We fly other people's instruments to the Moon and look after them there, and we build our own surface equipment. I need a small four-wheeled lunar rover that takes one customer's payload away from the lander, about 10 rovers a year. The payload weighs up to 2 kg. It has the 100 x 100 mm section of a CubeSat unit, is 100 mm long, needs its plug beside it, and mounts on four M3 screws on an 80 mm square. It wants 28 V, 10 W and RS-422. The rover should reach 10 cm/s, turn on the spot, take 20 degree slopes on any heading and straddle 70 mm rocks. It runs 5 hours on its own battery at 18 W average. We need a view ahead and behind, and a 2.4 GHz link to the lander. We also drive it fully loaded in our yard on Earth, so it must manage that weight too.

Keep it under 4.5 kg without payload and within 550 x 240 x 280 mm (length, width, height). It rides hanging under the lander's deck, with nothing of the lander beneath it. Four M4 release bolts with 90 degree cones come down on a 272 x 70 mm pattern and screw into us. Three spring pins press on our top face, 19 mm forward and 12 mm left of the pattern's centre, and bring 28 V at 1.3 A. There's 35 mm of free height above our deck for an antenna. Plan on 20 g in any direction at launch, then a drop of up to 100 mm onto soil in lunar gravity.

It works through the lunar day in vacuum and sharp dust, and needn't survive the night. On the way there the battery must stay above freezing, even with our top face looking at open space. How you make it and who supplies it is up to you.

---

**1. Earth sizes the drives, launch sizes the frame**

I estimate 3.9 kg empty, so 5.9 kg loaded. That weighs 58 N in the yard and only 9.6 N on the Moon.
- Drop: 5.9 x 1.62 x 0.1 = 0.96 J. Stopped in 10 mm of soil by one wheel, that is 96 N plus the weight, 106 N.
- Launch: 5.9 kg x 196 m/s² = 1,160 N, or 290 N for each release bolt straight down. Sideways, with the mass centred about 75 mm below the cones and the bolts 70 mm apart, two of them pull 1,160 x 75/70/2 = 620 N each.

**2. Four fixed wheels that skid**

Steered wheels lose on room. To turn on the spot, each would swing atan(152/93) = 59 degrees, and its inner edge would then reach almost to the centre line, through the end frame and the drives. Fixed wheels turn the rover by skidding.

A rocker suspension would keep all wheels loaded, but its cross-link would take room from the payload, the electronics or the radiator. I keep the chassis rigid and accept that two wheels may carry everything on rough ground.

The wheels are 196 mm over the grousers. The lowest point, the blanket round the drives, hangs 21 mm under the axle: 98 - 21 = 77 mm clear. A 180 mm wheel would leave 69 and fail the rock.

**3. Torque is limited by grip**

No wheel needs more torque than makes it slip. With friction of 0.8 in the yard:
- four wheels loaded: 0.8 x 14.5 N x 0.098 m = 1.1 N m
- two wheels loaded: 0.8 x 29 N x 0.098 m = 2.3 N m
- 20 degree slope: 58 x sin 20 x 0.098 / 4 = 0.5 N m

A 22 mm brushless gearmotor at 590:1 gives 1.5 N m rated and 3 N m peak. At 10 cm/s the wheel turns at 9.7 rpm and the motor at about 5,750.

Each motor lies on its wheel's axis, inboard, and the left and right ones end 4 mm apart. Motors up in the tray would need a chain, belt or shaft down to each axle, with more to seal against dust.

The gearhead must not carry the overhung wheel. Two 10 x 22 x 6 bearings, 15 mm apart between centres, do that. The wheel's plane is 32 mm from the inner one, so the outer one sees 106 x 32/15 = 226 N against 1,270 N static. Skidding on two wheels in the yard adds 23 N sideways at the tread: (29 x 32 + 23 x 98)/15 = 212 N, no worse. The gearhead's flats sit in an open fork on the output shaft, which passes torque and leaves the shaft free along the slot. The price is about 1 degree of lash, 1.8 mm at the tread, and more on undersized flats.

**4. A rim that goes on over finished spokes**

The rim is 7075 aluminium, 32 mm wide, with a 1.2 mm tread wall and 24 grousers 8 mm high. Its inside is a channel, and 5.5 mm holes let soil out of it. The channel's lips stand at radius 83.6, so the pinned spoke feet stop at 83.3 and pass them. A shoe then slides along the channel under each foot and fills the gap to the tread. Four M2 screws clamp rim, shoe and foot. Feet and shoes are PEEK: noon soil reaches about 120 °C, and acetal serves only to about 100 °C.

**5. Payload below, radiator above**

A payload box on the deck would cover about a third of the radiator and stand between the rover and its lander. It hangs between the axles instead, in a riveted 5052 sheet box with 101 x 101 mm clear. The payload's plug goes up into a socket in the tray's floor, beside a centred payload.

The tray is 280 x 176 mm. The wheels rise 3.5 mm above its underside, with their inner faces at y = 77, so its corners step in from 88 to 67 and less. Square corners would foul the wheels.

**6. Two end frames and four struts**

Each end frame is a 16 mm 6061 plate, pocketed 11 mm deep, with two legs on the tray and a bar between the drives. Braced only at the top, it would swing fore and aft. With about 0.5 kg at each wheel, 20 g gives 98 N at the axle, 103.5 mm below the frame's tray screws. The strut's line passes 67 mm from them: 98 x 103.5/67 = 151 N. A 6 mm rod 133.6 mm between eyes buckles at about 2.4 kN, so its eyes set the diameter.

**7. Hanging and letting go**

Launch load enters at four deck lugs. Each has a cone seat, which takes the sideways load, over an M4 thread 8 mm deep in the lid, which takes the pull. Each lug is itself screwed to the lid and to a frame leg. The wheels hang free. The lander's pins press on a flush target with three concentric lands, so nothing has to unplug at the drop.

**8. Energy and warmth**

Eight 18650 cells in series give 28.8 V x 3.5 Ah = 101 Wh, or 5.6 h at 18 W. They lie along the tray's long walls with the carrier board between. The processor and two motor controllers press through soft pads on pedestals under the lid.

The deck has 0.0465 m². At an emissivity of 0.8 it sheds 9 W at -18 °C and 18 W at about 31 °C, sunlight aside. So four 2.25 W cell heaters would hold the tray near -18 °C if the blanketed faces lost nothing, and the acetal clips should keep the cells some 25 K warmer, an estimate still to be tested. A thermostat runs the heaters straight from the lander's supply, with the processor awake or asleep.

**9. Dust and cables**

A PTFE lip seal runs on each ground shaft. Foam closes both lens openings and the gap round the payload socket. Ten wires for each drive leave the tray through a grommet and run down a frame leg to the motor's inner end. No cable crosses a turning joint.

**Making ten a year**

- Tray, lid, frames, housings and brackets: milled from solid, since ten sets justify no casting tools.
- Rims, spokes, shafts and collars: turned, then milled or drilled in jigs.
- 7075 for the housings, rims, hubs and motor flanges, which pass the wheel's loads through thin walls or small threads; 6061 for the tray and frames.
- Output shaft: 420 stainless, hardened, then ground on its seats, seal track and fork.
- Payload box: laser cut and bent.
- Blankets: 0.5 mm PET, cut flat or folded; those round the drives are formed over a pattern.
- Bought: gearmotors, bearings, seals, cells, electronic modules, cameras, antenna, connectors and screws.

**Assembly and service**

- Build each drive from inboard: shaft with bearings, then motor on its flange. Add cover and collar.
- Screw two drives to each end frame, each on two dowels. One dowel locates; the other lies in a slot and only clocks.
- Stick the belly blanket to the tray, fit the apex brackets and end frames, then swing the struts into their clevises.
- Fit clips, board, cameras and cells; plug in; close the lid; add the lugs.
- Put on the other blankets, then wheels, then the payload box.
- The box comes off with four screws from below, with the tray shut. Opening the lid is slower: blankets peeled, four lugs off, 21 more screws out.

**Check against the brief**

- Payload 2 kg, 100 mm unit: room met, with 101 x 101 mm clear, M3 holes on an 80 mm square and the plug beside it. The box's strength at launch is still open. The box has about 135 mm between its end rivets, so two units in a row do not fit.
- Payload supply: 28 V, 10 W and RS-422 met. Straight from the battery it would swing from 24 to 33.6 V, up to 20% off, so a buck-boost converter on the carrier board holds it at 28 V and can give 28 x 0.4 = 11.2 W. Its loss shortens the run time a little and warms the tray.
- 10 cm/s: not shown yet. Whether the motor reaches 5,750 rpm under full load at the battery's lowest voltage is to be worked out from its speed curve, then tested.
- Turning on the spot, fully loaded in the yard: torque met, 1.1 of 1.5 N m; with two wheels loaded it needs 2.3 N m, within peak only, and how long the motors can give that must be worked out. On soil it is to be tested, since the wheelbase (304 mm) is longer than the track (186 mm).
- 20 degree slopes: torque met. With the centre of mass about 150 mm up, it tips sideways at atan(93/150) = 32 degrees. Grip on lunar soil is to be tested.
- 70 mm rocks: met on firm ground, 77 mm, or 76 with each wheel standing on two grousers; sinkage takes from that.
- 5 hours: to be tested, with cold cells too. Rated capacity gives 101/19 = 5.3 h with about 1 W lost in the payload's converter. That is only 6% to spare, and the charger stops at 33.1 V, short of the full 33.6, while the monitor sheds the loads at 2.9 V a cell. If a sum shows that these limits take more than the 6%, the rover needs cells of higher capacity.
- Views: met, a camera at each end.
- Radio: a 2.4 GHz antenna is fitted. Its reach isn't shown, and we must ask you how far from the lander the rover will go.
- Under 4.5 kg: met by estimate, 3.9 kg; to be weighed.
- 550 x 240 x 280 mm: met, 500 x 218 x 251.5.
- Antenna room 35 mm: met, 30.5.
- Lander bolts and pins: met, with M4 threads under 90 degree seats on 272 x 70 mm, and the target 19 mm forward and 12 mm left of their centre.
- 20 g and the 100 mm drop: to be tested, after the stresses in lugs, frames and payload box are worked out. The payload alone loads the box with 2 x 196 = 392 N.
- Battery above freezing: not met with the blankets and heaters as drawn; to be tested once they are changed. The estimate of about 7 °C needs blankets that lose almost nothing, which a single film won't give. They must become layered blankets with polyimide outside, and the heaters must be sized again for what those still lose, within the lander's 28 x 1.3 = 36 W, which the electronics and the charger share. Layers are thicker than film: round the drives they must grow inward, to keep the 77 mm, and the payload box, now 86 mm off the ground, must hang lower by what the belly blanket gains, since the payload has only 1 mm to spare beneath it.
- Vacuum, dust and sunlight: to be tested. How hot the cells get at noon, with sun on a dusty deck, has to be calculated first. PET and acetal are among the doubtful materials, and a single film insulates far less than a layered blanket. Acetal is used only inside the tray, for the cell clips. The feet, shoes, box spacers and antenna post are PEEK, which costs more but stands noon soil at about 120 °C.
- Known weak spots: there are no brakes, and shorted windings only slow a wheel, so gear friction must hold a parked rover. On 20 degrees in the yard that is 0.5 N m a wheel; if the gearheads turn under it, the motors need brakes. The three wires from each cell pair run ahead of the fuse, and the outer one relies on its route to stay clear of the lid. A short there could start a fire, so each wire needs its own fuse at the cell end; ratings and room beside the tabs are to be worked out.

The model that follows still lacks two changes: the cell fuses, and the layered blankets with their heaters. Without the cell fuses it can't be released even for the yard; the blankets and heaters hold up release for flight.

design.py (build123d, millimetres) builds the pieces and their assembly, and ends with product, the parts list, where each made piece names the folder of its shop programs. Its other words: bodies: what moves as one, the first standing still; joins: how the copies of a body hold; joints: a tree, each at 0 in the pose drawn; rolls: how it runs on the floor; cables: drawn only; order: each copy with the way it comes from, and how far; show: about six seconds of the product at work; along: threaded on before the wire is fixed; carries: the load of its use; yearly: how many are made in a year; spec: the ratings, loads, sizes and flows of such a product; drives: what moves each axis; tools: tool points with their payload. Part 1 of 3:

FILE: design.py
"""2U: a four-wheeled, skid-steered lunar payload carrier. X forward, Y left, Z up."""
import functools
import math

from build123d import *


# ---- Stance
WHEEL_R = 98  # over the grousers, and the height of the axles
AXLE_X = 152
WHEEL_Y = 93  # middle plane of a wheel
TRAY_Z = 192.5  # underside of the tray
FILM = 0.5

# ---- Wheel (z along the axle, outward)
TREAD_R, TREAD_HALF, TREAD_BLEND = 90, 10.5, 1
EDGE_R, RIM_HALF = 85, 16
RIM_WALL, RIM_BORE_R = 1.2, 83.6
GROUSERS, GROUSER_T, GROUSER_ROOT, GROUSER_CROWN, GROUSER_CORNER = 24, 2, 2, 24, 8
BAY = 360 / GROUSERS
SIEVE_D, SIEVE_ANGLE, SIEVE_Z = 5.5, 3.4, 5  # five holes in each open bay
LARGE_HOLE_D = 10  # one only, in the bay beside a spoke
SPOKE_ANGLES = (0, 120, 240)
SPOKE_D, SPOKE_BORE, SPOKE_FROM, SPOKE_TO = 9, 7, 11.5, 81.8
SPOKE_TIP_D, SPOKE_TIP_L = 7.95, 7  # its end bears on the floor of the foot's socket
SPOKE_SEAT, SPOKE_CORE, SPOKE_HOLLOW = 9.5, 6.8, 60  # reamed for the hub, drilled for lightness, solid under the outer screw
SPOKE_PINS = (15.5, 78.5)  # radii of the two cross screws
FOOT_FROM, FOOT_W, FOOT_L, FOOT_CORNER, FOOT_SOCKET_D = 75, 12, 19, 2.5, 8
FOOT_WAIST, FOOT_WAIST_R = 0.7, 4.2  # between the two screws at each end
FOOT_TO = RIM_BORE_R - 0.3  # the feet pass the rim's lip already pinned; a shoe then fills the channel under each
FOOT_SCREWS = [(angle, z) for angle in (-2.4, 2.4) for z in (-7, 7)]
HUB_D, HUB_T, HUB_PAD = 22, 11, 8
STUB_D, STUB_TO = 6.95, 20  # inside the spoke
HUB_SCREW_R, HUB_PILOT_D, HUB_SINK_D, HUB_SINK = 5.5, 4, 4.2, 2.2
HUB_RECESS_D, HUB_RECESS, HUB_FLATS, HUB_RECESS_CORNER = 18, 3.8, 15, 2  # the collar drives the hub by two flats

# ---- Drive (stations along the axle from the rover's middle plane)
MOTOR_D, MOTOR_BACK, MOTOR_JOINT, GEAR_FACE = 22, 2, 17, 48
GEAR_BOSS_D, GEAR_BOSS = 13, 1.5
GEAR_SHAFT_D, GEAR_FLATS, GEAR_SHAFT_END = 6, 4, 56.5  # the gearhead is ordered with two opposite flats on its shaft, +0 / -0.06 across
GEAR_SCREW_R, GEAR_SCREW_ANGLES, GEAR_THREAD = 8.5, (60, 180, 300), 4  # three M2 in the gearhead's face; angles from the motor's wires
FLANGE_T, FLANGE_SCREW_ANGLES = 5, (0, 135, 225)  # three radial screws hold the flange in the barrel
FLANGE_TO, FLANGE_SCREW_AT = GEAR_FACE + FLANGE_T, GEAR_FACE + FLANGE_T / 2
FLANGE_RECESS_D, FLANGE_SLOT, FLANGE_CHAMFER = 19, 5, 0.3  # its rim is the bearings' stop, slotted for the heads of the face screws
LEAD_AT, LEAD_R, LEAD_LEAN = 7, 13, 30  # where the motor's wires leave
HEATER_FROM, HEATER_W, HEATER_T = 21, 10, 0.3
BEARING_BORE, BEARING_D, BEARING_W = 10, 22, 6  # bearing 6900, 1.27 kN static: 590 N up or 190 N sideways at the tread
BEARINGS_AT = (58, 73)
BEARINGS_END, FLANGE_L = BEARINGS_AT[1] + BEARING_W, BEARINGS_AT[0] - GEAR_FACE
SPACER_L = BEARINGS_AT[1] - BEARINGS_AT[0] - BEARING_W
INNER_SPACER, OUTER_SPACER = (10.1, 12.5), (19, 21.9)  # bore, outside; faced to suit the bearings' widths
FORK_FROM, FORK_D, FORK_DEPTH, FORK_ROOT, FORK_LEAD = 50, 12, 7, 0.5, 0.3  # its two jaws take the gearhead's torque as a couple, and leave that shaft free along the slot
FORK_W = GEAR_FLATS + 0.04  # ground: 1 degree of lash on full-size flats, and 150 MPa on each flat at the peak torque
GROOVE_D, GROOVE_W, CIRCLIP_T = 9.6, 1.1, 1  # DIN 471, 10 x 1
COLLAR_TO = WHEEL_Y - HUB_T / 2 + HUB_RECESS
COLLAR_D, COLLAR_T, COLLAR_BORE, COLLAR_FLATS = 17, 5, 7, HUB_FLATS - 0.06
CROSS_PIN_D, CROSS_PIN_L, CROSS_PIN_WALL, CROSS_PIN_SLOT = 2.5, 16, 0.5, 0.3  # ISO 8752
COLLAR_FROM = COLLAR_TO - COLLAR_T
SHAFT_END = WHEEL_Y + HUB_T / 2 - 0.2
SLIP = 0.03  # comes off a shaft that slides into its bore
NOSE, NOSE_BORE = 83, 17  # outer face of the drive housing; its lip is the bearings' other stop, and clears the circlip
COVER_T, COVER_LIP, COVER_LIP_D, COVER_SPIGOT = 2.5, 1, 10.6, 1.5
COVER_SCREW_R, COVER_SCREW_ANGLES, COVER_SINK_D, COVER_SINK = 10.1, (30, 150, 270), 3.3, 1.6
SEAL_D, SEAL_W, SEAL_PRESS, SEAL_SQUEEZE = 14, 3, 0.08, 0.15  # oversize of its case, squeeze of its lip
SEAL_AT = COVER_T - COVER_LIP - SEAL_W

# ---- Drive housing (x away from the rover's middle, y up, z along the axle)
BARREL_D, BARREL_FROM = 26, 34
NODE_FROM, FIN_FROM = 66, 76
WEB_BACK, WEB_FACE, WEB_FOOT, WEB_TOP, WEB_ROOT = -22, -12, 16, 37, 4.2
FIN = [(-8, 0), (10.5, 0), (0.5, WEB_TOP), (-8, WEB_TOP)]
WEB_SCREWS_AT, WEB_DOWELS_AT, WEB_SCREW_H = (44, 56), (38, 62), 26.5
DOWEL_D, DOWEL_L, DOWEL_DEPTH = 3, 12, 6.3  # shut in between two blind holes
DOWEL_SLOT_L, DOWEL_SLOT_W = 3.6, DOWEL_D + 0.04  # of each two dowels one locates, and the other only clocks, in a slot that points at the first
STRUT_PIN = (-18.5, 33.5)
STRUT_SLOT_TO, STRUT_SLOT_FLOOR = -11, 28

# ---- Struts and their apex brackets
STRUT_Y, STRUT_D, TANG_T, TANG_L, STRUT_END, STRUT_EYE, CLEVIS_W = 70, 6, 3, 7.5, 3.5, 2.2, 3.1
CLEVIS_LEAD, STRUT_SWING = 0.5, 13  # each strut is turned about its middle into both clevises, once the axles are on
APEX_L, APEX_W, APEX_H, APEX_CORNER, APEX_SLOT_ROOF = 30, 10, 16.5, 3, 4.5
APEX_PIN_X, APEX_PIN_DROP = 10, 10
APEX_FLANGE, APEX_FLANGE_T, APEX_SCREW_X, APEX_SCREW_Y = 8, 6, 6, 61
APEX_DOWEL_X, APEX_DOWEL_L, APEX_DOWEL_PRESS = 11.5, 8, 0.02  # pressed into the bracket; the tray has a hole and a slot
STRUT_TOP = Vector(APEX_PIN_X, 0, TRAY_Z - APEX_PIN_DROP)
STRUT_RUN = Vector(AXLE_X + STRUT_PIN[0], 0, WHEEL_R + STRUT_PIN[1]) - STRUT_TOP
STRUT_L, STRUT_SLOPE = STRUT_RUN.length, math.degrees(math.atan2(-STRUT_RUN.Z, STRUT_RUN.X))

# ---- Tray and radiator lid (z from the tray's underside)
TRAY_CORNERS = [(102, 88, 6), (118, 67, 10), (140, 62, 6)]  # x, y, radius in one quarter
TRAY_END, TRAY_SIDE = TRAY_CORNERS[-1][0], TRAY_CORNERS[0][1]
DECK, SEAM, TONGUE_TOP = 28.5, 14, 16
FLOOR_T, DECK_T, WALL_T, SKIRT_T, LID_PLAY = 2, 2, 3, 1.5, 0.1
CEILING = DECK - DECK_T
POCKET_R = 3.2  # inside corners of both pockets
DECK_SCREWS = [(x, y) for x in (-92, 0, 92) for y in (-35, 0, 35)]
LID_SCREWS = [(x, y) for x in (-92, 18, 92) for y in (-71, 71)]
POST_D = 7
DECK_BLANKS, EDGE_BLANKS = [(x, y) for x in (-103, 103) for y in (-58, 58)], [(40, -81), (68, -81)]  # screws shut the tapped holes for fittings on the deck
BLANK_BOSS_D, BLANK_BOSS_H = 5, 4
SIDE_SCREWS_X, SIDE_SCREW_Z = (-20, 0, 20), 20
UPSTAND_L, UPSTAND_T, UPSTAND_TOP = 52, 5, 23
LUG_Y, LUG_W, LUG_T, LUG_FROM, LUG_SCREW_X, LUG_CORNER = 35, 14, 4, 123, 127.5, 2
LUG_TO, LEG_SCREW_X = 148, 144  # with its four lugs off, the lid lifts while the rover stands on its wheels
HOLD_DOWN_X, HOLD_DOWN_THREAD = 136, 8  # a cone seat in each lug over an M4 thread in the lid: the rover hangs under the lander's deck, and drops when its four release bolts let go
END_BOSS_W, END_BOSS_TOP, LID_BOSS_FOOT, END_SCREW_Z, END_DOWEL_Z = 9, 12.5, 16.5, 9, 3.5
NOTCH_W, NOTCH_FOOT, NOTCH_TOP = 17, 3, 21.5  # for the lens
GROMMET_Y, GROMMET_HOLE = 21, 6  # each grommet is threaded on before its plug is crimped, and lies in a notch that the lid shuts
GROMMET_Z = SEAM - GROMMET_HOLE / 2
SWITCH_X, SWITCH_Z, SWITCH_THREAD, SWITCH_PITCH, SWITCH_D = -71.5, 7.5, 7, 0.75, 10
SWITCH_AF, SWITCH_HEX_T, SWITCH_TIP_D, SWITCH_H = 9, 2.5, 4.5, 10  # its boot, on a hexagon
SWITCH_BOSS_W, SWITCH_BOSS_T = 14, 7
ANTENNA_AT, ANTENNA_THREAD, ANTENNA_PITCH = (113, 22), 8, 1
ANTENNA_BOSS_D, ANTENNA_BOSS_H = 13, 8.5
CONTACT_AT, CONTACT_THREAD, CONTACT_PITCH = (19, 12), 8, 1  # flush in the deck: the lander's spring pins press on it from above, and part from it as the rover drops
CONTACT_BOSS_D, CONTACT_BOSS_H, CONTACT_AF, CONTACT_HEAD = 12, 4, 10, 2.5  # it is screwed in from inside the lid
CONTACT_RINGS = [(1.4, 2.4), (3.8, 4.8), (6.2, 6.8)]  # the insulation round its three lands: sleep, 28 V, ground

# ---- Electronics in the tray
BOARD_L, BOARD_W, BOARD_T, BOARD_Z, BOARD_CORNER = 240, 78, 1.6, 6, 4
BOARD_TOP = BOARD_Z + BOARD_T
BOARD_NOTCH_W, BOARD_NOTCH = 30, 4  # clears the camera at each end
STANDOFF_L, STANDOFF_STUD, STANDOFF_AF = 15, 6, 5
PROCESSOR_AT, PROCESSOR = (45, 0), (66, 52)
CONTROLLERS_AT, CONTROLLER = [(-25, -10), (-66, -10)], (36, 36)  # front axle, rear axle
MODULE_LIFT, MODULE_TOP, MODULE_INSET, MODULE_PLUG_INSET = 5, 9, 3, 5
MEZZANINE_PITCH, PROCESSOR_WAYS, CONTROLLER_WAYS = 1.27, 20, 14  # pins in each row of a module's connectors
PAYLOAD_CONVERTER_AT, PAYLOAD_CONVERTER = (-62, 20), (24, 18, 8)  # clear of the box's bosses under the board
PAD_W, PAD_T, PAD_SQUEEZE, PEDESTAL_W = 22, 2, 0.4, 26
PEDESTAL_FOOT = BOARD_TOP + MODULE_TOP + PAD_T - PAD_SQUEEZE
CELL_D, CELL_L, CELL_Y, TAB_T = 18.6, 65.2, 50, 0.25  # 18650 at its largest, IEC 61960
STICKS = [(-1, 1), (1, 1), (1, -1), (-1, -1)]  # end and side, in the order of the series circuit
STICK_L = 2 * (CELL_L + 2 * TAB_T)  # two cells, each with a tab welded on one end and a link on the other
STICK_GAP = 2 * (TRAY_END - WALL_T - STICK_L) / 3  # between the two sticks of a row, and at each end wall
STICK_X, CELL_STEP = (STICK_GAP + STICK_L) / 2, STICK_L / 4  # a stick's middle, and from there to that of each cell
STOP_D, STOP_T = 16, 4.8  # a foam disc in each gap holds the sticks endwise and covers their tabs whole; drawn free
TAB_D, TAB_W, TAB_REACH, LINK_REACH, TAB_LEAN = 9, 4, 7, 13, 65
BOOT_FROM, BOOT_TO, BOOT_WALL = 9.4, 15, 0.3  # over the soldered tails of two links
CELL_FOIL_L, CELL_FOIL_W = 120, 16  # one heater lies along both cells of each stick
THERMISTOR_L, THERMISTOR_W, THERMISTOR_T, THERMISTOR_LEAN = 8, 3.6, 0.5, 85  # on the cell's flank, away from the heater
THERMOSTAT_L, THERMOSTAT_W, THERMOSTAT_T = 15, 7, 3.5  # on the outer flank of one cell, between its clips
CELL_PAD_W, CELL_PAD_T = 8, 2  # foam under the lid presses each stick into its clips; drawn free
CLIPS = [(end * STICK_X + side * cell * CELL_STEP + dx, side * CELL_Y) for end, side in STICKS for cell in (-1, 1) for dx in (-17, 17)]
CLIP_L, CLIP_WALL, CLIP_BASE, CLIP_FOOT, CLIP_RISE = 9, 1.5, 3.2, 10, 5
CLIP_BORE, CLIP_MOUTH = 18.1, 17.2  # free; the smallest cell still spreads the arms
CLIP_SEAT, CLIP_SCREW_SUNK = 3, 1  # the screw's head stays clear of the cell
CELL_Z = CLIP_SEAT + CLIP_BASE + CELL_D / 2
DRIVE_SOCKET_X, DRIVE_SOCKET_Y, CAMERA_SOCKET_X = 104, 19, 110
EDGE_SOCKET_Y, CELL_SOCKET_X, HEATER_SOCKET_X, SWITCH_SOCKET_X = 34, 80, 35, -54
EDGE_SOCKETS = [(end * CELL_SOCKET_X, side * EDGE_SOCKET_Y) for end, side in STICKS] + [(SWITCH_SOCKET_X, -EDGE_SOCKET_Y)]
HEATER_SOCKETS = [(end * HEATER_SOCKET_X, side * EDGE_SOCKET_Y) for end, side in STICKS]
EDGE_PITCH, EDGE_PLUG_TOP, PLUG_GRIP = 2.5, 9.8, 0.05  # JST XH; a plug holds by friction
PAYLOAD_SOCKET_AT, PAYLOAD_WINDOW = (60, 0), (9, 23)  # its plug hangs in the room beside a centred payload
LANDER_SOCKET_AT, THERMOSTAT_SOCKET_AT = (10, EDGE_SOCKET_Y), (22, EDGE_SOCKET_Y)
GASKET_T, GASKET_W, GASKET_FLAP = 5.5, 4, 5.5  # foam, squeezed between the board and the floor, shuts the dust out round the payload's socket; drawn free

# ---- Cameras
LENS_AT, LENS_TILT, LENS_L, LENS_D, LENS_RING_D = (152, 5.5), 25, 24, 14, 18  # front of the lens: x, height in the tray
CAMERA_W, CAMERA_H, CAMERA_T, CAMERA_SCREW_Y = 28, 20, 1.2, 11
MOUNT_W, MOUNT_GAP, MOUNT_BASE, MOUNT_SCREW_Y, MOUNT_SCREW_Z = 31, 15, 2, 12.3, 6
LENS_SEAL_W, LENS_SEAL_H, LENS_SEAL_T, LENS_SEAL_HOLE = 26, 24, 2, (14.5, 12.6)  # foam on the end wall covers the notch and hugs the lens
CAMERA_PLACE = Pos(LENS_AT[0], 0, LENS_AT[1]) * Rot(0, 90 + LENS_TILT, 0) * Pos(0, 0, -LENS_L)

# ---- End frame (from the middle of the axle: x away from the rover's middle, z up)
FRAME_BACK, FRAME_FRONT = TRAY_END - AXLE_X, 4
FRAME_DECK = TRAY_Z + DECK - WHEEL_R
FRAME_TOP = FRAME_DECK + LUG_T
BAR_FOOT, BAR_TOP, BAR_END, FLARE_Y, NECK_FOOT = 19, 34, NODE_FROM - 0.2, 44, 48
WAIST_Y, WAIST_Z, KNEE_Z, CROTCH_Z = 19, 62, 94, 53  # each leg slants from the waist out to its lug
FRAME_BEVEL, FRAME_BEVEL_ANGLE, FRAME_CORNER = 6, 30, 4.2
FRAME_RELIEF, RELIEF_FROM = 0.4, TRAY_Z + SEAM - 1 - WHEEL_R  # the lid passes between the legs
FRAME_POCKET, FRAME_POCKET_Y, FRAME_RIB, FRAME_SINK_D, FRAME_SINK = 11, 34, 3, 6.2, 8
LEG_LEAN = math.degrees(math.atan2(LUG_Y - WAIST_Y, KNEE_Z - WAIST_Z))
LEG_W = LUG_W * math.cos(math.radians(LEG_LEAN))
HARNESS_D = 3.5

# ---- End blankets: sections in the frame's coordinates; they part just outside the tray's end wall
PARTING, TRIM_PLAY = FRAME_BACK + FILM, 0.07  # each half stops short by half of the glue line
WRAP_ROWS = [  # y, then the corners (x, z) round the axle
    (0, [(PARTING, 62), (9, 59), (20, 27), (24, 3), (11, -19), (PARTING, -21), (-25, 9), (-28, 36), (-18, 59)]),
    (19, [(PARTING, 58), (13, 53), (24, 18), (22, -4), (7, -20), (PARTING, -21), (-23, 4), (-30, 33), (-21, 53)]),
    (37, [(PARTING, 49), (10, 46), (21, 20), (23, -6), (10, -19), (PARTING, -21), (-25, 8), (-29, 36), (-20, 46)]),
    (56, [(PARTING, 42), (9, 39), (18, 14), (19, -4), (6, -17), (PARTING, -17.5), (WEB_BACK - FILM, 12), (WEB_BACK - FILM, 39), (-17, 41)]),
    (FIN_FROM, [(PARTING, 38.5), (3, 38), (11, 17), (16, -3), (7, -14), (PARTING, -14.5), (WEB_BACK - FILM, 14), (WEB_BACK - FILM, 38), (-17, 38.3)]),
]
ARM_ROWS = [  # z, then the corners (x, y) round one leg
    (40, [(PARTING, 40), (6, 33), (12, 21), (8, 3), (PARTING, 2), (-18, 6), (-18, 32)]),
    (64, [(PARTING, 34), (9, 31), (13, 20), (7, 11), (PARTING, 10), (-17, 14), (-17, 29)]),
    (86, [(PARTING, 48), (7, 45), (13, 34), (8, 22), (PARTING, 19), (-19, 24), (-19, 42)]),
    (99, [(PARTING, 54), (9, 51), (16, 33), (8, 19), (PARTING, 15), (-21, 20), (-21, 46)]),
    (110, [(PARTING, 51), (6, 48), (14, 35), (8, 18), (PARTING, 14), (-21, 19), (-21, 45)]),
    (FRAME_TOP + FILM, [(PARTING, 45), (-4, 44), (-1.5, 35), (-3.5, 26), (PARTING, 25), (-21, 28), (-21, 42)]),
]
BROW = [(-20, 89), (PARTING, 87), (-6.5, 88), (4, 113), (-6, FRAME_DECK + FILM), (PARTING, FRAME_DECK + 1), (-20, FRAME_DECK - 1)]  # between the legs, round the lens
BROW_HALF, LENS_HOLE_D, INNER_WRAP_END, ARM_CAP_SLOPE = 31, 20, 64, 0.07

# ---- Payload box (z down from its top flanges)
PAYLOAD_ROOM = 101  # between the sides, and from the floor to the belly: takes the 100 x 100 section of a CubeSat unit
BOX_L, BOX_T, SIDE_T, BOX_DROP = 144, 2, 1, 3  # each sheet is bent to a radius of its thickness
BOX_W, SHELL_W, BOX_H = PAYLOAD_ROOM + 2 * SIDE_T, PAYLOAD_ROOM - 2 * SIDE_T, PAYLOAD_ROOM + BOX_T + FILM - BOX_DROP
BOX_FLANGE, BOX_FLANGE_CORNER, SIDE_FLANGE, SIDE_LEDGE, BOX_VENT = 13, 3, 14, 18, 0.3
SIDE_TOP, SIDE_FOOT, SIDE_FLANGE_FOOT = BOX_DROP - FILM - BOX_VENT, -BOX_H - SIDE_T, 2 * BOX_T + 0.5 - BOX_H
BOX_SCREW_X, BOX_SCREW_Y = 79, 15  # from below: the box comes off with the tray shut; their bosses lie clear of every solder tail and screw under the board
BOX_SCREWS = [(end * BOX_SCREW_X, side * BOX_SCREW_Y) for end in (-1, 1) for side in (-1, 1)]
BOX_BOSS_D, BOX_BOSS_TOP = 6, 5  # in the tray
PAYLOAD_HOLES = [(x, y) for x in (-40, 40) for y in (-40, 40)]  # in the floor, for the payload's own M3 screws
BOX_SPACER_W, RIVET_D, RIVET_HEAD, RIVET_INSET, RIVETS_Z, LEDGE_RIVET_X = 10, 2, 1.2, 9, (-20, -80), 63
BOX_HEM, BOX_FOLD, SEAM_TAPE_X, SEAM_TAPE_W = 8, 1.5, 26, 8
SOLE_HOLE_D = 7  # for the heads of the payload's screws

# ---- Antenna (z from the deck)
POST_FOOT_D, POST_FOOT_T, POST_WAIST_D, POST_WAIST_Z, POST_TOP_D, POST_H = 18, 1.5, 12.5, 6, 19, 18.5
DOME_D, DOME_H, DOME_SKIRT_D, DOME_SKIRT_H = 16.5, 12, 18, 3
STEM_L, POST_BORE = POST_H + ANTENNA_BOSS_H, 8.2  # the antenna's stem clamps the post to the lid

UP, DOWN = (Align.CENTER, Align.CENTER, Align.MIN), (Align.CENTER, Align.CENTER, Align.MAX)
CLEAR = {1.6: 1.7, 2: 2.2, 2.5: 2.7, 3: 3.4, 4: 4.5}  # clearance holes
SINK_D, LARGE_SINK_D = 4.5, 6.8  # ISO 10642 M2 and M3


def polar(radius, angle):
    return radius * math.cos(math.radians(angle)), radius * math.sin(math.radians(angle))


def facing(at, way):
    """The place at a point whose z looks that way."""
    return Plane(origin=at, z_dir=way).location


def radial(angle, radius, z):
    """A place on a wheel that looks away from the axle."""
    return Rot(0, 0, angle) * Pos(radius, 0, z) * Rot(0, 90, 0)


def near(shapes, points, reach=0.6):
    return [s for s in shapes if any((s.center() - Vector(p)).length < reach for p in points)]


def turned(profile):
    """A solid of revolution about z from its corners (radius, z)."""
    with BuildPart() as part:
        with BuildSketch(Plane.XZ):
            Polygon(*profile, align=None)
        revolve(axis=Axis.Z)
    return part.part


def ring(bore, outside, length):
    with BuildPart() as part:
        Cylinder(outside / 2, length, align=UP)
        Cylinder(bore / 2, length, align=UP, mode=Mode.SUBTRACT)
    return part.part


def reamed(d, depth):
    """A blind reamed hole below z = 0, with the drilled hole that runs on under it."""
    return turned([(0, 0), (d / 2, 0), (d / 2, -depth), (d / 2 - 0.1, -depth), (d / 2 - 0.1, -depth - 1), (0, -depth - 1)])


# ======== Wheel
FLANK = (TREAD_R - EDGE_R) / (RIM_HALF - TREAD_HALF)
LINING_R = TREAD_R - RIM_WALL
LINING_HALF = RIM_HALF - 0.5 - (LINING_R - RIM_BORE_R) / FLANK


def rim_holes():
    """Angle, z and diameter of each hole in the tread."""
    holes = [(BAY, 0, LARGE_HOLE_D)]
    for bay in (k * BAY for k in range(GROUSERS) if k != 1):
        if bay in SPOKE_ANGLES:
            holes += [(bay + angle, z, CLEAR[2]) for angle, z in FOOT_SCREWS]
        else:
            holes += [(bay, 0, SIEVE_D)] + [(bay + a * SIEVE_ANGLE, b * SIEVE_Z, SIEVE_D) for a in (-1, 1) for b in (-1, 1)]
    return holes


def rim_bay():
    """The room between two grousers."""
    past, apex = RIM_HALF + 4, GROUSER_T / 2 / math.sin(math.radians(BAY / 2))
    low = TREAD_R - FLANK * (past - TREAD_HALF)
    with BuildPart() as bay:
        with BuildSketch(Plane.XZ.rotated((0, 0, -BAY))) as section:
            Polygon((low, -past), (WHEEL_R + 9, -past), (WHEEL_R + 9, past), (low, past), (TREAD_R, TREAD_HALF), (TREAD_R, -TREAD_HALF), align=None)
            fillet(near(section.vertices(), [(TREAD_R, TREAD_HALF), (TREAD_R, -TREAD_HALF)]), TREAD_BLEND)
        revolve(axis=Axis.Z, revolution_arc=2 * BAY)
        with BuildSketch():
            x, y = polar(WHEEL_R + 20, BAY / 2)
            Polygon((apex, 0), (apex + x, -y), (apex + x, y), align=None)
        extrude(amount=past + 1, both=True, mode=Mode.INTERSECT)
        sides = [f for f in bay.faces().filter_by(GeomType.PLANE) if abs(f.normal_at().Z) < 0.1]
        fillet([e for f in sides for e in f.edges() if e.center().X < TREAD_R + 1 and abs(e.center().Z) < past - 0.1], GROUSER_ROOT)
    return bay.part


def rim_section():
    """Through a grouser: (radius, z)."""
    lining = [(RIM_BORE_R, RIM_HALF), (RIM_BORE_R, RIM_HALF - 0.5), (LINING_R, LINING_HALF)]
    with BuildSketch() as section:
        Polygon((WHEEL_R + 1, RIM_HALF), *lining, *[(r, -z) for r, z in lining[::-1]], (WHEEL_R + 1, -RIM_HALF), align=None)
        with Locations((WHEEL_R - GROUSER_CROWN, 0)):
            Circle(GROUSER_CROWN, mode=Mode.INTERSECT)
        fillet([v for v in section.vertices() if v.X > EDGE_R and abs(v.Y) > TREAD_HALF], GROUSER_CORNER)
    return section.sketch


def make_rim():
    section, bay = Plane.XZ * rim_section(), rim_bay()
    with BuildPart() as rim:
        revolve(section, Axis.Z)
        with PolarLocations(0, GROUSERS):
            add(bay, mode=Mode.SUBTRACT)
        for size in (CLEAR[2], SIEVE_D, LARGE_HOLE_D):
            with Locations([radial(angle, TREAD_R - 1, z) for angle, z, d in rim_holes() if d == size]):
                Cylinder(size / 2, 6, mode=Mode.SUBTRACT)
    return rim.part


def hub_recess():
    with BuildSketch() as recess:
        Circle(HUB_RECESS_D / 2)
        Rectangle(HUB_D, HUB_FLATS, mode=Mode.INTERSECT)
        fillet([v for v in recess.vertices() if abs(v.Y) > 1], HUB_RECESS_CORNER)
    return recess.sketch


def make_hub():
    recess = hub_recess()
    with BuildPart() as hub:
        with BuildSketch():
            Circle(HUB_D / 2)
            with PolarLocations(0, len(SPOKE_ANGLES)):
                Rectangle(SPOKE_FROM, HUB_PAD, align=(Align.MIN, Align.CENTER))
        extrude(amount=HUB_PAD / 2, both=True)
        Cylinder(HUB_D / 2, HUB_T)
        with Locations([radial(angle, SPOKE_FROM, 0) for angle in SPOKE_ANGLES]):
            Cylinder(STUB_D / 2, STUB_TO - SPOKE_FROM, align=UP)
        chamfer(near(hub.edges(), [polar(STUB_TO, angle) for angle in SPOKE_ANGLES], STUB_D / 2 + 0.1), 0.4)
        with Locations([Rot(0, 0, angle) * Pos(SPOKE_PINS[0], 0) * Rot(90, 0, 0) for angle in SPOKE_ANGLES]):
            Cylinder(CLEAR[1.6] / 2, STUB_D + 1, mode=Mode.SUBTRACT)
        extrude(Plane.XY.offset(-HUB_T / 2) * recess, HUB_RECESS, mode=Mode.SUBTRACT)
        Hole(HUB_PILOT_D / 2)
        with Locations((0, HUB_SCREW_R, HUB_T / 2), (0, -HUB_SCREW_R, HUB_T / 2)):
            CounterBoreHole(CLEAR[2] / 2, HUB_SINK_D / 2, HUB_SINK)
        ends = hub.faces().filter_by(Plane.XY).sort_by(Axis.Z)
        chamfer([*ends[-1].outer_wire().edges(), *ends[0].edges()], 0.3)
    return hub.part


def make_spoke():
    length, r, tip, c = SPOKE_TO - SPOKE_FROM, SPOKE_D / 2, SPOKE_TIP_D / 2, 0.3
    with BuildPart() as spoke:
        add(turned([(0, 0), (r - c, 0), (r, c), (r, length - SPOKE_TIP_L), (tip, length - SPOKE_TIP_L), (tip, length - c), (tip - c, length), (0, length)]))
        Cylinder(SPOKE_BORE / 2, SPOKE_SEAT, align=UP, mode=Mode.SUBTRACT)
        Cylinder(SPOKE_CORE / 2, SPOKE_HOLLOW, align=UP, mode=Mode.SUBTRACT)
        with Locations([Pos(0, 0, r - SPOKE_FROM) * Rot(90, 0, 0) for r in SPOKE_PINS]):
            Cylinder(CLEAR[1.6] / 2, SPOKE_D + 1, mode=Mode.SUBTRACT)
    return spoke.part


def foot_outline():
    """Seen along the spoke: (y, z)."""
    with BuildSketch() as outline:
        RectangleRounded(FOOT_W, FOOT_L, FOOT_CORNER)
        with Locations([(0, side * (FOOT_L / 2 + FOOT_WAIST_R - FOOT_WAIST)) for side in (-1, 1)]):
            Circle(FOOT_WAIST_R, mode=Mode.SUBTRACT)
    return outline.sketch


def make_spoke_foot():
    """On the x axis, about the wheel's own origin."""
    outline = foot_outline()
    with BuildPart() as foot:
        extrude(Plane.YZ.offset(FOOT_FROM) * outline, TREAD_R - FOOT_FROM)
        Cylinder(FOOT_TO, 2 * FOOT_L, mode=Mode.INTERSECT)
        with Locations(radial(0, FOOT_FROM, 0)):
            Cylinder(FOOT_SOCKET_D / 2, SPOKE_TO - FOOT_FROM, align=UP, mode=Mode.SUBTRACT)
            Cone(FOOT_SOCKET_D / 2 + 0.3, FOOT_SOCKET_D / 2, 0.3, align=UP, mode=Mode.SUBTRACT)
        with Locations(Pos(SPOKE_PINS[1], 0, 0) * Rot(90, 0, 0)):
            Cylinder(CLEAR[1.6] / 2, FOOT_W, mode=Mode.SUBTRACT)
        with Locations([radial(angle, FOOT_FROM, z) for angle, z in FOOT_SCREWS]):
            Cylinder(1, FOOT_L, mode=Mode.SUBTRACT)  # M2
    return foot.part


def make_foot_shoe():
    """Slides along the rim's channel to lie between it and the foot; it shares the foot's origin."""
    outline = foot_outline()
    with BuildPart() as shoe:
        extrude(Plane.YZ.offset(FOOT_FROM) * outline, TREAD_R - FOOT_FROM)
        Cylinder(LINING_R, 2 * FOOT_L, mode=Mode.INTERSECT)
        Cylinder(FOOT_TO, 2 * FOOT_L, mode=Mode.SUBTRACT)
        with Locations([radial(angle, LINING_R, z) for angle, z in FOOT_SCREWS]):
            Cylinder(CLEAR[2] / 2, FOOT_L, mode=Mode.SUBTRACT)
    return shoe.part


# ======== Drive
def web_section():
    """The barrel and the web that the frame is screwed to."""
    with BuildSketch() as section:
        Circle(BARREL_D / 2)
        Polygon((WEB_BACK, WEB_FOOT), (0, -2), (0, BARREL_D / 2), (WEB_FACE, BARREL_D / 2), (WEB_FACE, WEB_TOP), (WEB_BACK, WEB_TOP), align=None)
        fillet(near(section.vertices(), [(WEB_FACE, BARREL_D / 2)]), WEB_ROOT)
        fillet([v for v in section.vertices() if v.X < -9 and 0 < v.Y < 10], WEB_ROOT)
    return section.sketch


def node_section():
    """The barrel, the fin and the strut's square block, which overhangs a cove."""
    height = WEB_FOOT - WEB_ROOT
    cove = (-math.sqrt((BARREL_D / 2 + WEB_ROOT) ** 2 - height**2), height)
    with BuildSketch() as section:
        Polygon((WEB_BACK, WEB_FOOT), (cove[0], WEB_FOOT), cove, (0, 0), *FIN[1:3], (WEB_BACK, WEB_TOP), align=None)
        with Locations(cove):
            Circle(WEB_ROOT, mode=Mode.SUBTRACT)
        Circle(BARREL_D / 2)
        fillet([v for v in section.vertices() if v.X > 5 and 5 < v.Y < 13], WEB_ROOT)
        fillet(near(section.vertices(), FIN[2:3]), 2)
    return section.sketch


def make_drive_housing():
    inboard, outboard, dowel_hole = web_section(), node_section(), reamed(DOWEL_D, DOWEL_DEPTH)
    with BuildPart() as housing:
        extrude(Plane.XY.offset(BARREL_FROM) * inboard, NODE_FROM - BARREL_FROM)
        extrude(Plane.XY.offset(NODE_FROM) * outboard, FIN_FROM - NODE_FROM)
        with BuildSketch(Plane.XY.offset(FIN_FROM)) as fin:
            Circle(BARREL_D / 2)
            Polygon(*FIN, align=None)
            fillet([v for v in fin.vertices() if 5 < v.Y < 13], WEB_ROOT)
            fillet(near(fin.vertices(), FIN[2:3]), 2)
        extrude(amount=NOSE - FIN_FROM)
        bore, lip = BEARING_D / 2, NOSE_BORE / 2  # one bore takes the gearhead, its flange and both bearings
        seats = [(bore + 0.4, BARREL_FROM), (bore, BARREL_FROM + 0.4), (bore, BEARINGS_END), (lip, BEARINGS_END), (lip, NOSE - 0.3), (lip + 0.3, NOSE)]
        add(turned([(0, BARREL_FROM), *seats, (0, NOSE)]), mode=Mode.SUBTRACT)
        with Locations([(*polar(COVER_SCREW_R, angle), NOSE) for angle in COVER_SCREW_ANGLES]):
            Cylinder(0.8, NOSE - BEARINGS_END, align=DOWN, mode=Mode.SUBTRACT)  # M1.6
        with Locations([radial(90 - LEAD_LEAN + angle, BARREL_D / 2, FLANGE_SCREW_AT) for angle in FLANGE_SCREW_ANGLES]):
            CounterSinkHole(CLEAR[2] / 2, SINK_D / 2, BARREL_D / 4, 90)
        with Locations([facing((WEB_FACE, WEB_SCREW_H, z), (1, 0, 0)) for z in WEB_SCREWS_AT]):
            Cylinder(1.5, WEB_FACE - WEB_BACK, align=DOWN, mode=Mode.SUBTRACT)  # M3
        with Locations([facing((WEB_FACE, WEB_SCREW_H, z), (1, 0, 0)) for z in WEB_DOWELS_AT]):
            add(dowel_hole, mode=Mode.SUBTRACT)
        with BuildSketch(Plane.XZ.offset(-WEB_TOP)):  # clevis for the strut
            with Locations((WEB_BACK, STRUT_Y)):
                SlotOverall(2 * (STRUT_SLOT_TO - WEB_BACK), CLEVIS_W)
        extrude(amount=WEB_TOP - STRUT_SLOT_FLOOR, mode=Mode.SUBTRACT)
        chamfer([edge for edge in housing.edges(Select.LAST) if abs(edge.center().Y - WEB_TOP) < 0.01 and abs(edge.center().Z - STRUT_Y) < CLEVIS_W], CLEVIS_LEAD)
        with Locations((*STRUT_PIN, FIN_FROM)):
            CounterSinkHole(CLEAR[2] / 2, SINK_D / 2, FIN_FROM - STRUT_Y, 90)
            Cylinder(1, 13, align=DOWN, mode=Mode.SUBTRACT)  # M2
            Cylinder(0.8, 14.5, align=DOWN, mode=Mode.SUBTRACT)
    return housing.part


def make_drive_housing_mirrored():
    with BuildPart() as housing:
        add(mirror(make_drive_housing(), Plane.XY, mode=Mode.PRIVATE))
    return housing.part


def shaft_profile():
    """Radius and z of the output shaft's corners, from its forked end."""
    c, seat, journal, pilot = 0.3, BEARING_BORE / 2, (COLLAR_BORE - SLIP) / 2, (HUB_PILOT_D - SLIP) / 2
    corners = [(FORK_D / 2 - c, FORK_FROM), (FORK_D / 2, FORK_FROM + c), (FORK_D / 2, BEARINGS_AT[0]), (seat, BEARINGS_AT[0]),
               (seat, COLLAR_FROM - 0.8), (seat - 0.3, COLLAR_FROM), (journal, COLLAR_FROM),
               (journal, COLLAR_TO - 0.2 - c), (journal - c, COLLAR_TO - 0.2), (pilot, COLLAR_TO - 0.2), (pilot, SHAFT_END - c), (pilot - c, SHAFT_END)]
    return [(r, z - FORK_FROM) for r, z in corners]


def make_output_shaft():
    """Hardened, with its seats, the seal's track and both flanks of its fork ground."""
    with BuildPart() as shaft:
        add(turned([(0, 0), *shaft_profile(), (0, SHAFT_END - FORK_FROM)]))
        with BuildSketch(Plane.YZ):
            RectangleRounded(FORK_W, 2 * FORK_DEPTH, FORK_ROOT)
            RegularPolygon(FORK_W / 2 + FORK_LEAD, 4)
        extrude(amount=FORK_D, both=True, mode=Mode.SUBTRACT)
        with Locations((0, 0, SHAFT_END - FORK_FROM)):
            Cone(0, 1, 1.7, align=DOWN, mode=Mode.SUBTRACT)  # centre hole
        with Locations((0, 0, BEARINGS_END - FORK_FROM)):
            add(ring(GROOVE_D, BEARING_D, GROOVE_W), mode=Mode.SUBTRACT)
        with Locations(radial(0, 0, COLLAR_FROM + COLLAR_T / 2 - FORK_FROM)):
            Cylinder(CROSS_PIN_D / 2, FORK_D, mode=Mode.SUBTRACT)
    return shaft.part


def make_wheel_collar():
    with BuildPart() as collar:
        Cylinder(COLLAR_D / 2, COLLAR_T, align=UP)
        chamfer(collar.edges().filter_by(GeomType.CIRCLE), 0.3)
        Hole(COLLAR_BORE / 2)
        chamfer([e for e in collar.edges().filter_by(GeomType.CIRCLE) if e.radius < COLLAR_BORE], 0.2)
        Box(2 * COLLAR_D, COLLAR_FLATS, COLLAR_T, align=UP, mode=Mode.INTERSECT)
        with Locations((0, HUB_SCREW_R), (0, -HUB_SCREW_R)):
            Hole(1)  # M2
        with Locations(radial(0, 0, COLLAR_T / 2)):
            Cylinder(CROSS_PIN_D / 2, 2 * COLLAR_D, mode=Mode.SUBTRACT)
    return collar.part


def make_motor_flange():
    """Centres on the gearhead's boss and takes its three face screws; z = 0 is the gearhead's face. Its rim touches only a bearing's outer ring."""
    c, bore, outside, recess = FLANGE_CHAMFER, (GEAR_BOSS_D + SLIP) / 2, (MOTOR_D - SLIP) / 2, FLANGE_RECESS_D / 2
    with BuildPart() as flange:
        add(turned([(bore + c, 0), (outside - c, 0), (outside, c), (outside, FLANGE_L - c), (outside - c, FLANGE_L), (recess, FLANGE_L), (recess, FLANGE_T), (bore, FLANGE_T), (bore, c)]))
        with Locations([Rot(0, 0, angle) * Pos(GEAR_SCREW_R, 0, FLANGE_T) for angle in GEAR_SCREW_ANGLES]):
            Box(GEAR_SCREW_R, FLANGE_SLOT, FLANGE_L, align=UP, mode=Mode.SUBTRACT)
        with Locations([polar(GEAR_SCREW_R, angle) for angle in GEAR_SCREW_ANGLES]):
            Hole(CLEAR[2] / 2)
        with Locations([radial(angle, 0, FLANGE_T / 2) for angle in FLANGE_SCREW_ANGLES]):
            Cylinder(1, MOTOR_D, align=UP, mode=Mode.SUBTRACT)  # M2
    return flange.part


def cover_bore():
    """Radius and z of the corners of the seal's seat."""
    seal, lip = SEAL_D / 2, COVER_T - COVER_LIP
    return [(seal + 0.2, -COVER_SPIGOT), (seal, 0.4 - COVER_SPIGOT), (seal, lip), (COVER_LIP_D / 2, lip)]


def cover_outside():
    spigot = (NOSE_BORE - SLIP) / 2
    return [(spigot - 0.3, -COVER_SPIGOT), (spigot, 0.3 - COVER_SPIGOT), (spigot, 0), (BARREL_D / 2, 0)]


def make_dust_cover():
    """z = 0 is the housing's nose, in which its spigot centres it."""
    with BuildPart() as cover:
        add(turned([*cover_bore(), (COVER_LIP_D / 2, COVER_T), (BARREL_D / 2 - 0.4, COVER_T), (BARREL_D / 2, COVER_T - 0.4), *cover_outside()[::-1]]))
        with Locations([(*polar(COVER_SCREW_R, angle), COVER_T) for angle in COVER_SCREW_ANGLES]):
            CounterBoreHole(CLEAR[1.6] / 2, COVER_SINK_D / 2, COVER_SINK)
    return cover.part


def make_inner_spacer():
    return ring(*INNER_SPACER, SPACER_L)


def make_outer_spacer():
    return ring(*OUTER_SPACER, SPACER_L)


def make_gearmotor():
    """Flat brushless motor behind a four-stage gearhead; z = 0 is the gearhead's face."""
    with BuildPart() as case:
        Cylinder(MOTOR_D / 2, GEAR_FACE - MOTOR_BACK, align=DOWN)
        chamfer(case.edges().filter_by(GeomType.CIRCLE), 0.4)
        with Locations((0, 0, MOTOR_JOINT - GEAR_FACE)):
            add(ring(MOTOR_D - 1, MOTOR_D + 1, 0.6), mode=Mode.SUBTRACT)  # joint of motor and gearhead
        Cylinder(GEAR_BOSS_D / 2, GEAR_BOSS, align=UP)
        with Locations([polar(GEAR_SCREW_R, angle) for angle in GEAR_SCREW_ANGLES]):
            Cylinder(1, GEAR_THREAD, align=DOWN, mode=Mode.SUBTRACT)  # M2
        with Locations(radial(0, LEAD_R, LEAD_AT - GEAR_FACE)):
            Box(6, 7, 4, align=DOWN)  # lead exit
        Cylinder(GEAR_SHAFT_D / 2 + 0.1, 8, mode=Mode.SUBTRACT)
    return case.part


def make_gearmotor_output():
    with BuildPart() as shaft:
        with Locations((0, 0, GEAR_SHAFT_END - GEAR_FACE)):
            Cylinder((GEAR_SHAFT_D - 0.01) / 2, GEAR_SHAFT_END - GEAR_FACE + 3.9, align=DOWN)
        with Locations([(0, side * (GEAR_FLATS + GEAR_SHAFT_D) / 2, GEAR_BOSS) for side in (-1, 1)]):
            Box(GEAR_SHAFT_D, GEAR_SHAFT_D, GEAR_SHAFT_END - GEAR_FACE, align=UP, mode=Mode.SUBTRACT)
        chamfer(shaft.faces().sort_by(Axis.Z)[-1].edges(), 0.3)
    return shaft.part


def make_seal():
    """Its case is pressed into the cover; the lip leans toward the dust, and is drawn free."""
    case, shaft = (SEAL_D + SEAL_PRESS) / 2, BEARING_BORE / 2
    lip = [(shaft + 0.7, 0.9), (shaft + 0.3, SEAL_W - 0.2), (shaft - SEAL_SQUEEZE, SEAL_W - 0.4), (shaft + 0.2, 0.9), (shaft + 0.2, 0)]
    return turned([(case, 0), (case, SEAL_W - 0.3), (case - 0.3, SEAL_W), (case - 0.6, SEAL_W), (case - 0.6, 0.9), *lip])


def make_cross_pin():
    with BuildPart() as pin:
        Cylinder(CROSS_PIN_D / 2, CROSS_PIN_L)
        chamfer(pin.edges().filter_by(GeomType.CIRCLE), CROSS_PIN_WALL / 2)
        Hole(CROSS_PIN_D / 2 - CROSS_PIN_WALL)
        with Locations((0, -CROSS_PIN_D / 2)):
            Box(CROSS_PIN_SLOT, CROSS_PIN_D, CROSS_PIN_L, mode=Mode.SUBTRACT)
    return pin.part


def make_circlip():
    inner, lug, back, gap, wide = GROOVE_D / 2, 3.3, 1.8, 2.4, 3
    with BuildPart() as clip:
        with BuildSketch():
            with Locations((0, 0.2 * back)):
                Circle(inner + 0.8 * back)
            with Locations((0, -0.6 * inner)):
                Rectangle(gap + 2 * wide, inner + lug, align=(Align.CENTER, Align.MAX))
            Circle(inner + lug, mode=Mode.INTERSECT)
            Circle(inner, mode=Mode.SUBTRACT)
            Rectangle(gap, 2 * (inner + lug), align=(Align.CENTER, Align.MAX), mode=Mode.SUBTRACT)
            with Locations(((gap + wide) / 2, -6), (-(gap + wide) / 2, -6)):
                Circle(0.75, mode=Mode.SUBTRACT)
        extrude(amount=CIRCLIP_T)
    return clip.part


# ======== Truss
def frame_section():
    """The end frame seen from its front: (y, z)."""
    leg = LUG_W / 2
    half = [(BAR_END, BAR_FOOT), (BAR_END, BAR_TOP), (FLARE_Y, BAR_TOP), (WAIST_Y + leg, NECK_FOOT), (WAIST_Y + leg, WAIST_Z), (LUG_Y + leg, KNEE_Z),
            (LUG_Y + leg, FRAME_DECK), (LUG_Y - leg, FRAME_DECK), (LUG_Y - leg, KNEE_Z), (WAIST_Y - leg, WAIST_Z), (WAIST_Y - leg, CROTCH_Z)]
    with BuildSketch() as section:
        Polygon(*half, *[(-y, z) for y, z in half[::-1]], align=None)
        fillet([v for v in section.vertices() if abs(v.X) < BAR_END - 1 and v.Y < FRAME_DECK - 1], FRAME_CORNER)
    return section.sketch


def frame_pockets():
    low, high = BAR_FOOT + FRAME_RIB, CROTCH_Z - FRAME_RIB
    half = [(FRAME_POCKET_Y, low), (FRAME_POCKET_Y, BAR_TOP + FRAME_RIB), (WAIST_Y, high)]
    with BuildSketch() as pockets:
        Polygon(*half, *[(-y, z) for y, z in half[::-1]], align=None)
        fillet(pockets.vertices(), FRAME_CORNER)
        for side in (-1, 1):
            with Locations((side * (WAIST_Y + LUG_Y) / 2, (WAIST_Z + KNEE_Z) / 2)):
                SlotOverall(KNEE_Z - WAIST_Z, LEG_W - 2 * FRAME_RIB + 0.5, rotation=90 - side * LEG_LEAN)
    return pockets.sketch


def make_end_frame():
    section, pockets, dowel_hole = frame_section(), frame_pockets(), reamed(DOWEL_D, DOWEL_DEPTH)
    with BuildPart() as frame:
        extrude(Plane.YZ.offset(FRAME_BACK) * section, FRAME_FRONT - FRAME_BACK, dir=(1, 0, 0))
        with Locations((FRAME_BACK, 0, RELIEF_FROM)):
            Box(2 * FRAME_RELIEF, 4 * LUG_Y, DECK, align=UP, mode=Mode.SUBTRACT)
        with Locations(Pos(FRAME_FRONT - FRAME_BEVEL, 0, FRAME_DECK) * Rot(0, -FRAME_BEVEL_ANGLE, 0)):
            Box(20, 4 * LUG_Y, 60, align=(Align.MIN, Align.CENTER, Align.CENTER), mode=Mode.SUBTRACT)
        extrude(Plane.YZ.offset(FRAME_FRONT) * pockets, FRAME_POCKET, dir=(-1, 0, 0), mode=Mode.SUBTRACT)
        with Locations([facing((FRAME_FRONT, y, z), (1, 0, 0)) for y, z in frame_screws()]):
            CounterBoreHole(CLEAR[3] / 2, FRAME_SINK_D / 2, FRAME_SINK, FRAME_FRONT - FRAME_BACK)
        with Locations([facing((FRAME_BACK, y, z), (-1, 0, 0)) for y, z in frame_dowels()]):
            add(dowel_hole, mode=Mode.SUBTRACT)
        with BuildSketch(Plane.YZ.offset(FRAME_BACK)):
            with Locations(frame_slots()):
                SlotOverall(DOWEL_SLOT_L, DOWEL_SLOT_W)
        extrude(amount=DOWEL_DEPTH, mode=Mode.SUBTRACT)
        with Locations([(LEG_SCREW_X - AXLE_X, side * LUG_Y, FRAME_DECK) for side in (-1, 1)]):
            Cylinder(1.5, 7, align=DOWN, mode=Mode.SUBTRACT)  # M3
            Cylinder(1.25, 9, align=DOWN, mode=Mode.SUBTRACT)
    return frame.part


def make_deck_lug():
    """Ties a leg to the lid, and seats one of the lander's cones; the origin lies on the deck, at the lid's screw."""
    with BuildPart() as lug:
        with BuildSketch() as outline:
            with Locations((LUG_FROM - LUG_SCREW_X, 0)):
                Rectangle(LUG_TO - LUG_FROM, LUG_W, align=(Align.MIN, Align.CENTER))
            chamfer(outline.vertices().group_by(Axis.X)[0], LUG_CORNER)
        extrude(amount=LUG_T)
        Hole(CLEAR[4] / 2)
        with Locations((LEG_SCREW_X - LUG_SCREW_X, 0, LUG_T)):
            CounterSinkHole(CLEAR[3] / 2, LARGE_SINK_D / 2, counter_sink_angle=90)
        with Locations((HOLD_DOWN_X - LUG_SCREW_X, 0, LUG_T)):
            CounterSinkHole(CLEAR[4] / 2, LARGE_SINK_D / 2, counter_sink_angle=90)
    return lug.part

def frame_screws():
    """y and z of the four screws into the drive housings, then of the two into the tray."""
    return [(side * y, WEB_SCREW_H) for side in (-1, 1) for y in WEB_SCREWS_AT] + [(side * LUG_Y, TRAY_Z + END_SCREW_Z - WHEEL_R) for side in (-1, 1)]


def frame_dowels():
    """y and z of the four dowels in the drive housings, then of the two in the tray."""
    return [(side * y, WEB_SCREW_H) for side in (-1, 1) for y in WEB_DOWELS_AT] + [(side * LUG_Y, TRAY_Z + END_DOWEL_Z - WHEEL_R) for side in (-1, 1)]


def frame_slots():
    """The first dowel of each pair lies in a slot."""
    return frame_dowels()[::2]


def make_strut():
    with BuildPart() as strut:
        with Locations(Pos(-STRUT_END, 0, 0) * Rot(0, 90, 0)):
            Cylinder(STRUT_D / 2, STRUT_L + 2 * STRUT_END, align=UP)
        with Locations([(x, side * (TANG_T + STRUT_D) / 2) for x in (0, STRUT_L) for side in (-1, 1)]):
            Box(2 * TANG_L, STRUT_D, STRUT_D, mode=Mode.SUBTRACT)
        with Locations([facing((x, 0, 0), (0, 1, 0)) for x in (0, STRUT_L)]):
            Cylinder(STRUT_EYE / 2, STRUT_D, mode=Mode.SUBTRACT)
    return strut.part


def make_apex_bracket():
    """Hangs from z = 0; y = 0 is the struts' plane, and +y looks inboard."""
    with BuildPart() as apex:
        Box(APEX_L, APEX_W, APEX_H, align=DOWN)
        fillet(apex.edges().filter_by(Axis.Y).group_by(Axis.Z)[0], APEX_CORNER)
        with Locations((0, APEX_W / 2)):
            Box(APEX_L, APEX_FLANGE, APEX_FLANGE_T, align=(Align.CENTER, Align.MIN, Align.MAX))
        with Locations((0, 0, -APEX_SLOT_ROOF)):
            Box(APEX_L, CLEVIS_W, APEX_H, align=DOWN, mode=Mode.SUBTRACT)
        with BuildSketch(Plane.YZ):  # leads the struts in
            with Locations((0, -APEX_H)):
                RegularPolygon(CLEVIS_W / 2 + CLEVIS_LEAD, 4)
        extrude(amount=APEX_L / 2, both=True, mode=Mode.SUBTRACT)
        with Locations([(x, STRUT_Y - APEX_SCREW_Y) for x in (-APEX_SCREW_X, APEX_SCREW_X)]):
            Hole(1.25)  # M2.5
        with Locations([(x, STRUT_Y - APEX_SCREW_Y) for x in (-APEX_DOWEL_X, APEX_DOWEL_X)]):
            Hole((DOWEL_D - APEX_DOWEL_PRESS) / 2)
        with Locations([facing((x, -APEX_W / 2, -APEX_PIN_DROP), (0, -1, 0)) for x in (-APEX_PIN_X, APEX_PIN_X)]):
            CounterSinkHole(CLEAR[2] / 2, SINK_D / 2, APEX_W / 2, 90)
            Hole(1, APEX_W)  # M2
    return apex.part


# ======== Tray and lid
@functools.cache
def tray_outline(inset=0.0):
    quarter = [(x, y) for x, y, _ in TRAY_CORNERS]
    half = [(x, -y) for x, y in quarter] + quarter[::-1]
    with BuildSketch() as outline:
        Polygon(*half, *[(-x, -y) for x, y in half], align=None)
        for x, y, radius in TRAY_CORNERS:
            fillet(near(outline.vertices(), [(a * x, b * y) for a in (-1, 1) for b in (-1, 1)]), radius)
        if inset:
            offset(amount=-inset)
    return outline.sketch


def pocket_outline(inset, end_bosses, upstands=False, side_bosses=()):
    """The room inside a wall, round the bosses that grow from it."""
    inside = tray_outline(inset)
    with BuildSketch() as room:
        add(inside)
        if end_bosses:
            with Locations([(a * TRAY_END, b * LUG_Y) for a in (-1, 1) for b in (-1, 1)]):
                SlotCenterToCenter(2 * (TRAY_END - LUG_SCREW_X), END_BOSS_W, mode=Mode.SUBTRACT)
            fillet(near(room.vertices(), [(a * (TRAY_END - inset), b * LUG_Y) for a in (-1, 1) for b in (-1, 1)], END_BOSS_W / 2 + 0.1), POCKET_R)
        for x, y in side_bosses:
            with Locations((x, math.copysign(TRAY_SIDE, y))):
                SlotCenterToCenter(2 * (TRAY_SIDE - abs(y)), END_BOSS_W, rotation=90, mode=Mode.SUBTRACT)
            fillet(near(room.vertices(), [(x, math.copysign(TRAY_SIDE - inset, y))], END_BOSS_W / 2 + 0.1), POCKET_R)
        if upstands:
            with Locations((0, TRAY_SIDE), (0, -TRAY_SIDE)):
                Rectangle(UPSTAND_L, 2 * (SKIRT_T + LID_PLAY + UPSTAND_T), mode=Mode.SUBTRACT)
            fillet(near(room.vertices(), [(a * UPSTAND_L / 2, b * (TRAY_SIDE - inset)) for a in (-1, 1) for b in (-1, 1)]), POCKET_R)
            with Locations((SWITCH_X, -TRAY_SIDE)):
                Rectangle(SWITCH_BOSS_W, 2 * SWITCH_BOSS_T, mode=Mode.SUBTRACT)
            fillet(near(room.vertices(), [(SWITCH_X + a * SWITCH_BOSS_W / 2, inset - TRAY_SIDE) for a in (-1, 1)]), POCKET_R)
    return room.sketch


def side_screws():
    return [facing((x, side * TRAY_SIDE, SIDE_SCREW_Z), (0, side, 0)) for side in (-1, 1) for x in SIDE_SCREWS_X]


def end_wall(y, z):
    """Four places on the end walls, looking out."""
    return [facing((end * TRAY_END, side * y, z), (end, 0, 0)) for end in (1, -1) for side in (1, -1)]


APEX_SCREWS = [(x, side * APEX_SCREW_Y) for side in (-1, 1) for x in (-APEX_SCREW_X, APEX_SCREW_X)]
APEX_DOWELS = [(x, side * APEX_SCREW_Y) for side in (-1, 1) for x in (-APEX_DOWEL_X, APEX_DOWEL_X)]
APEX_SLOTS = APEX_DOWELS[::2]
LUG_SCREWS = [(end * LUG_SCREW_X, side * LUG_Y) for end in (1, -1) for side in (1, -1)]
HOLD_DOWNS = [(math.copysign(HOLD_DOWN_X, x), y) for x, y in LUG_SCREWS]
MODULES_AT = [PROCESSOR_AT, *CONTROLLERS_AT]
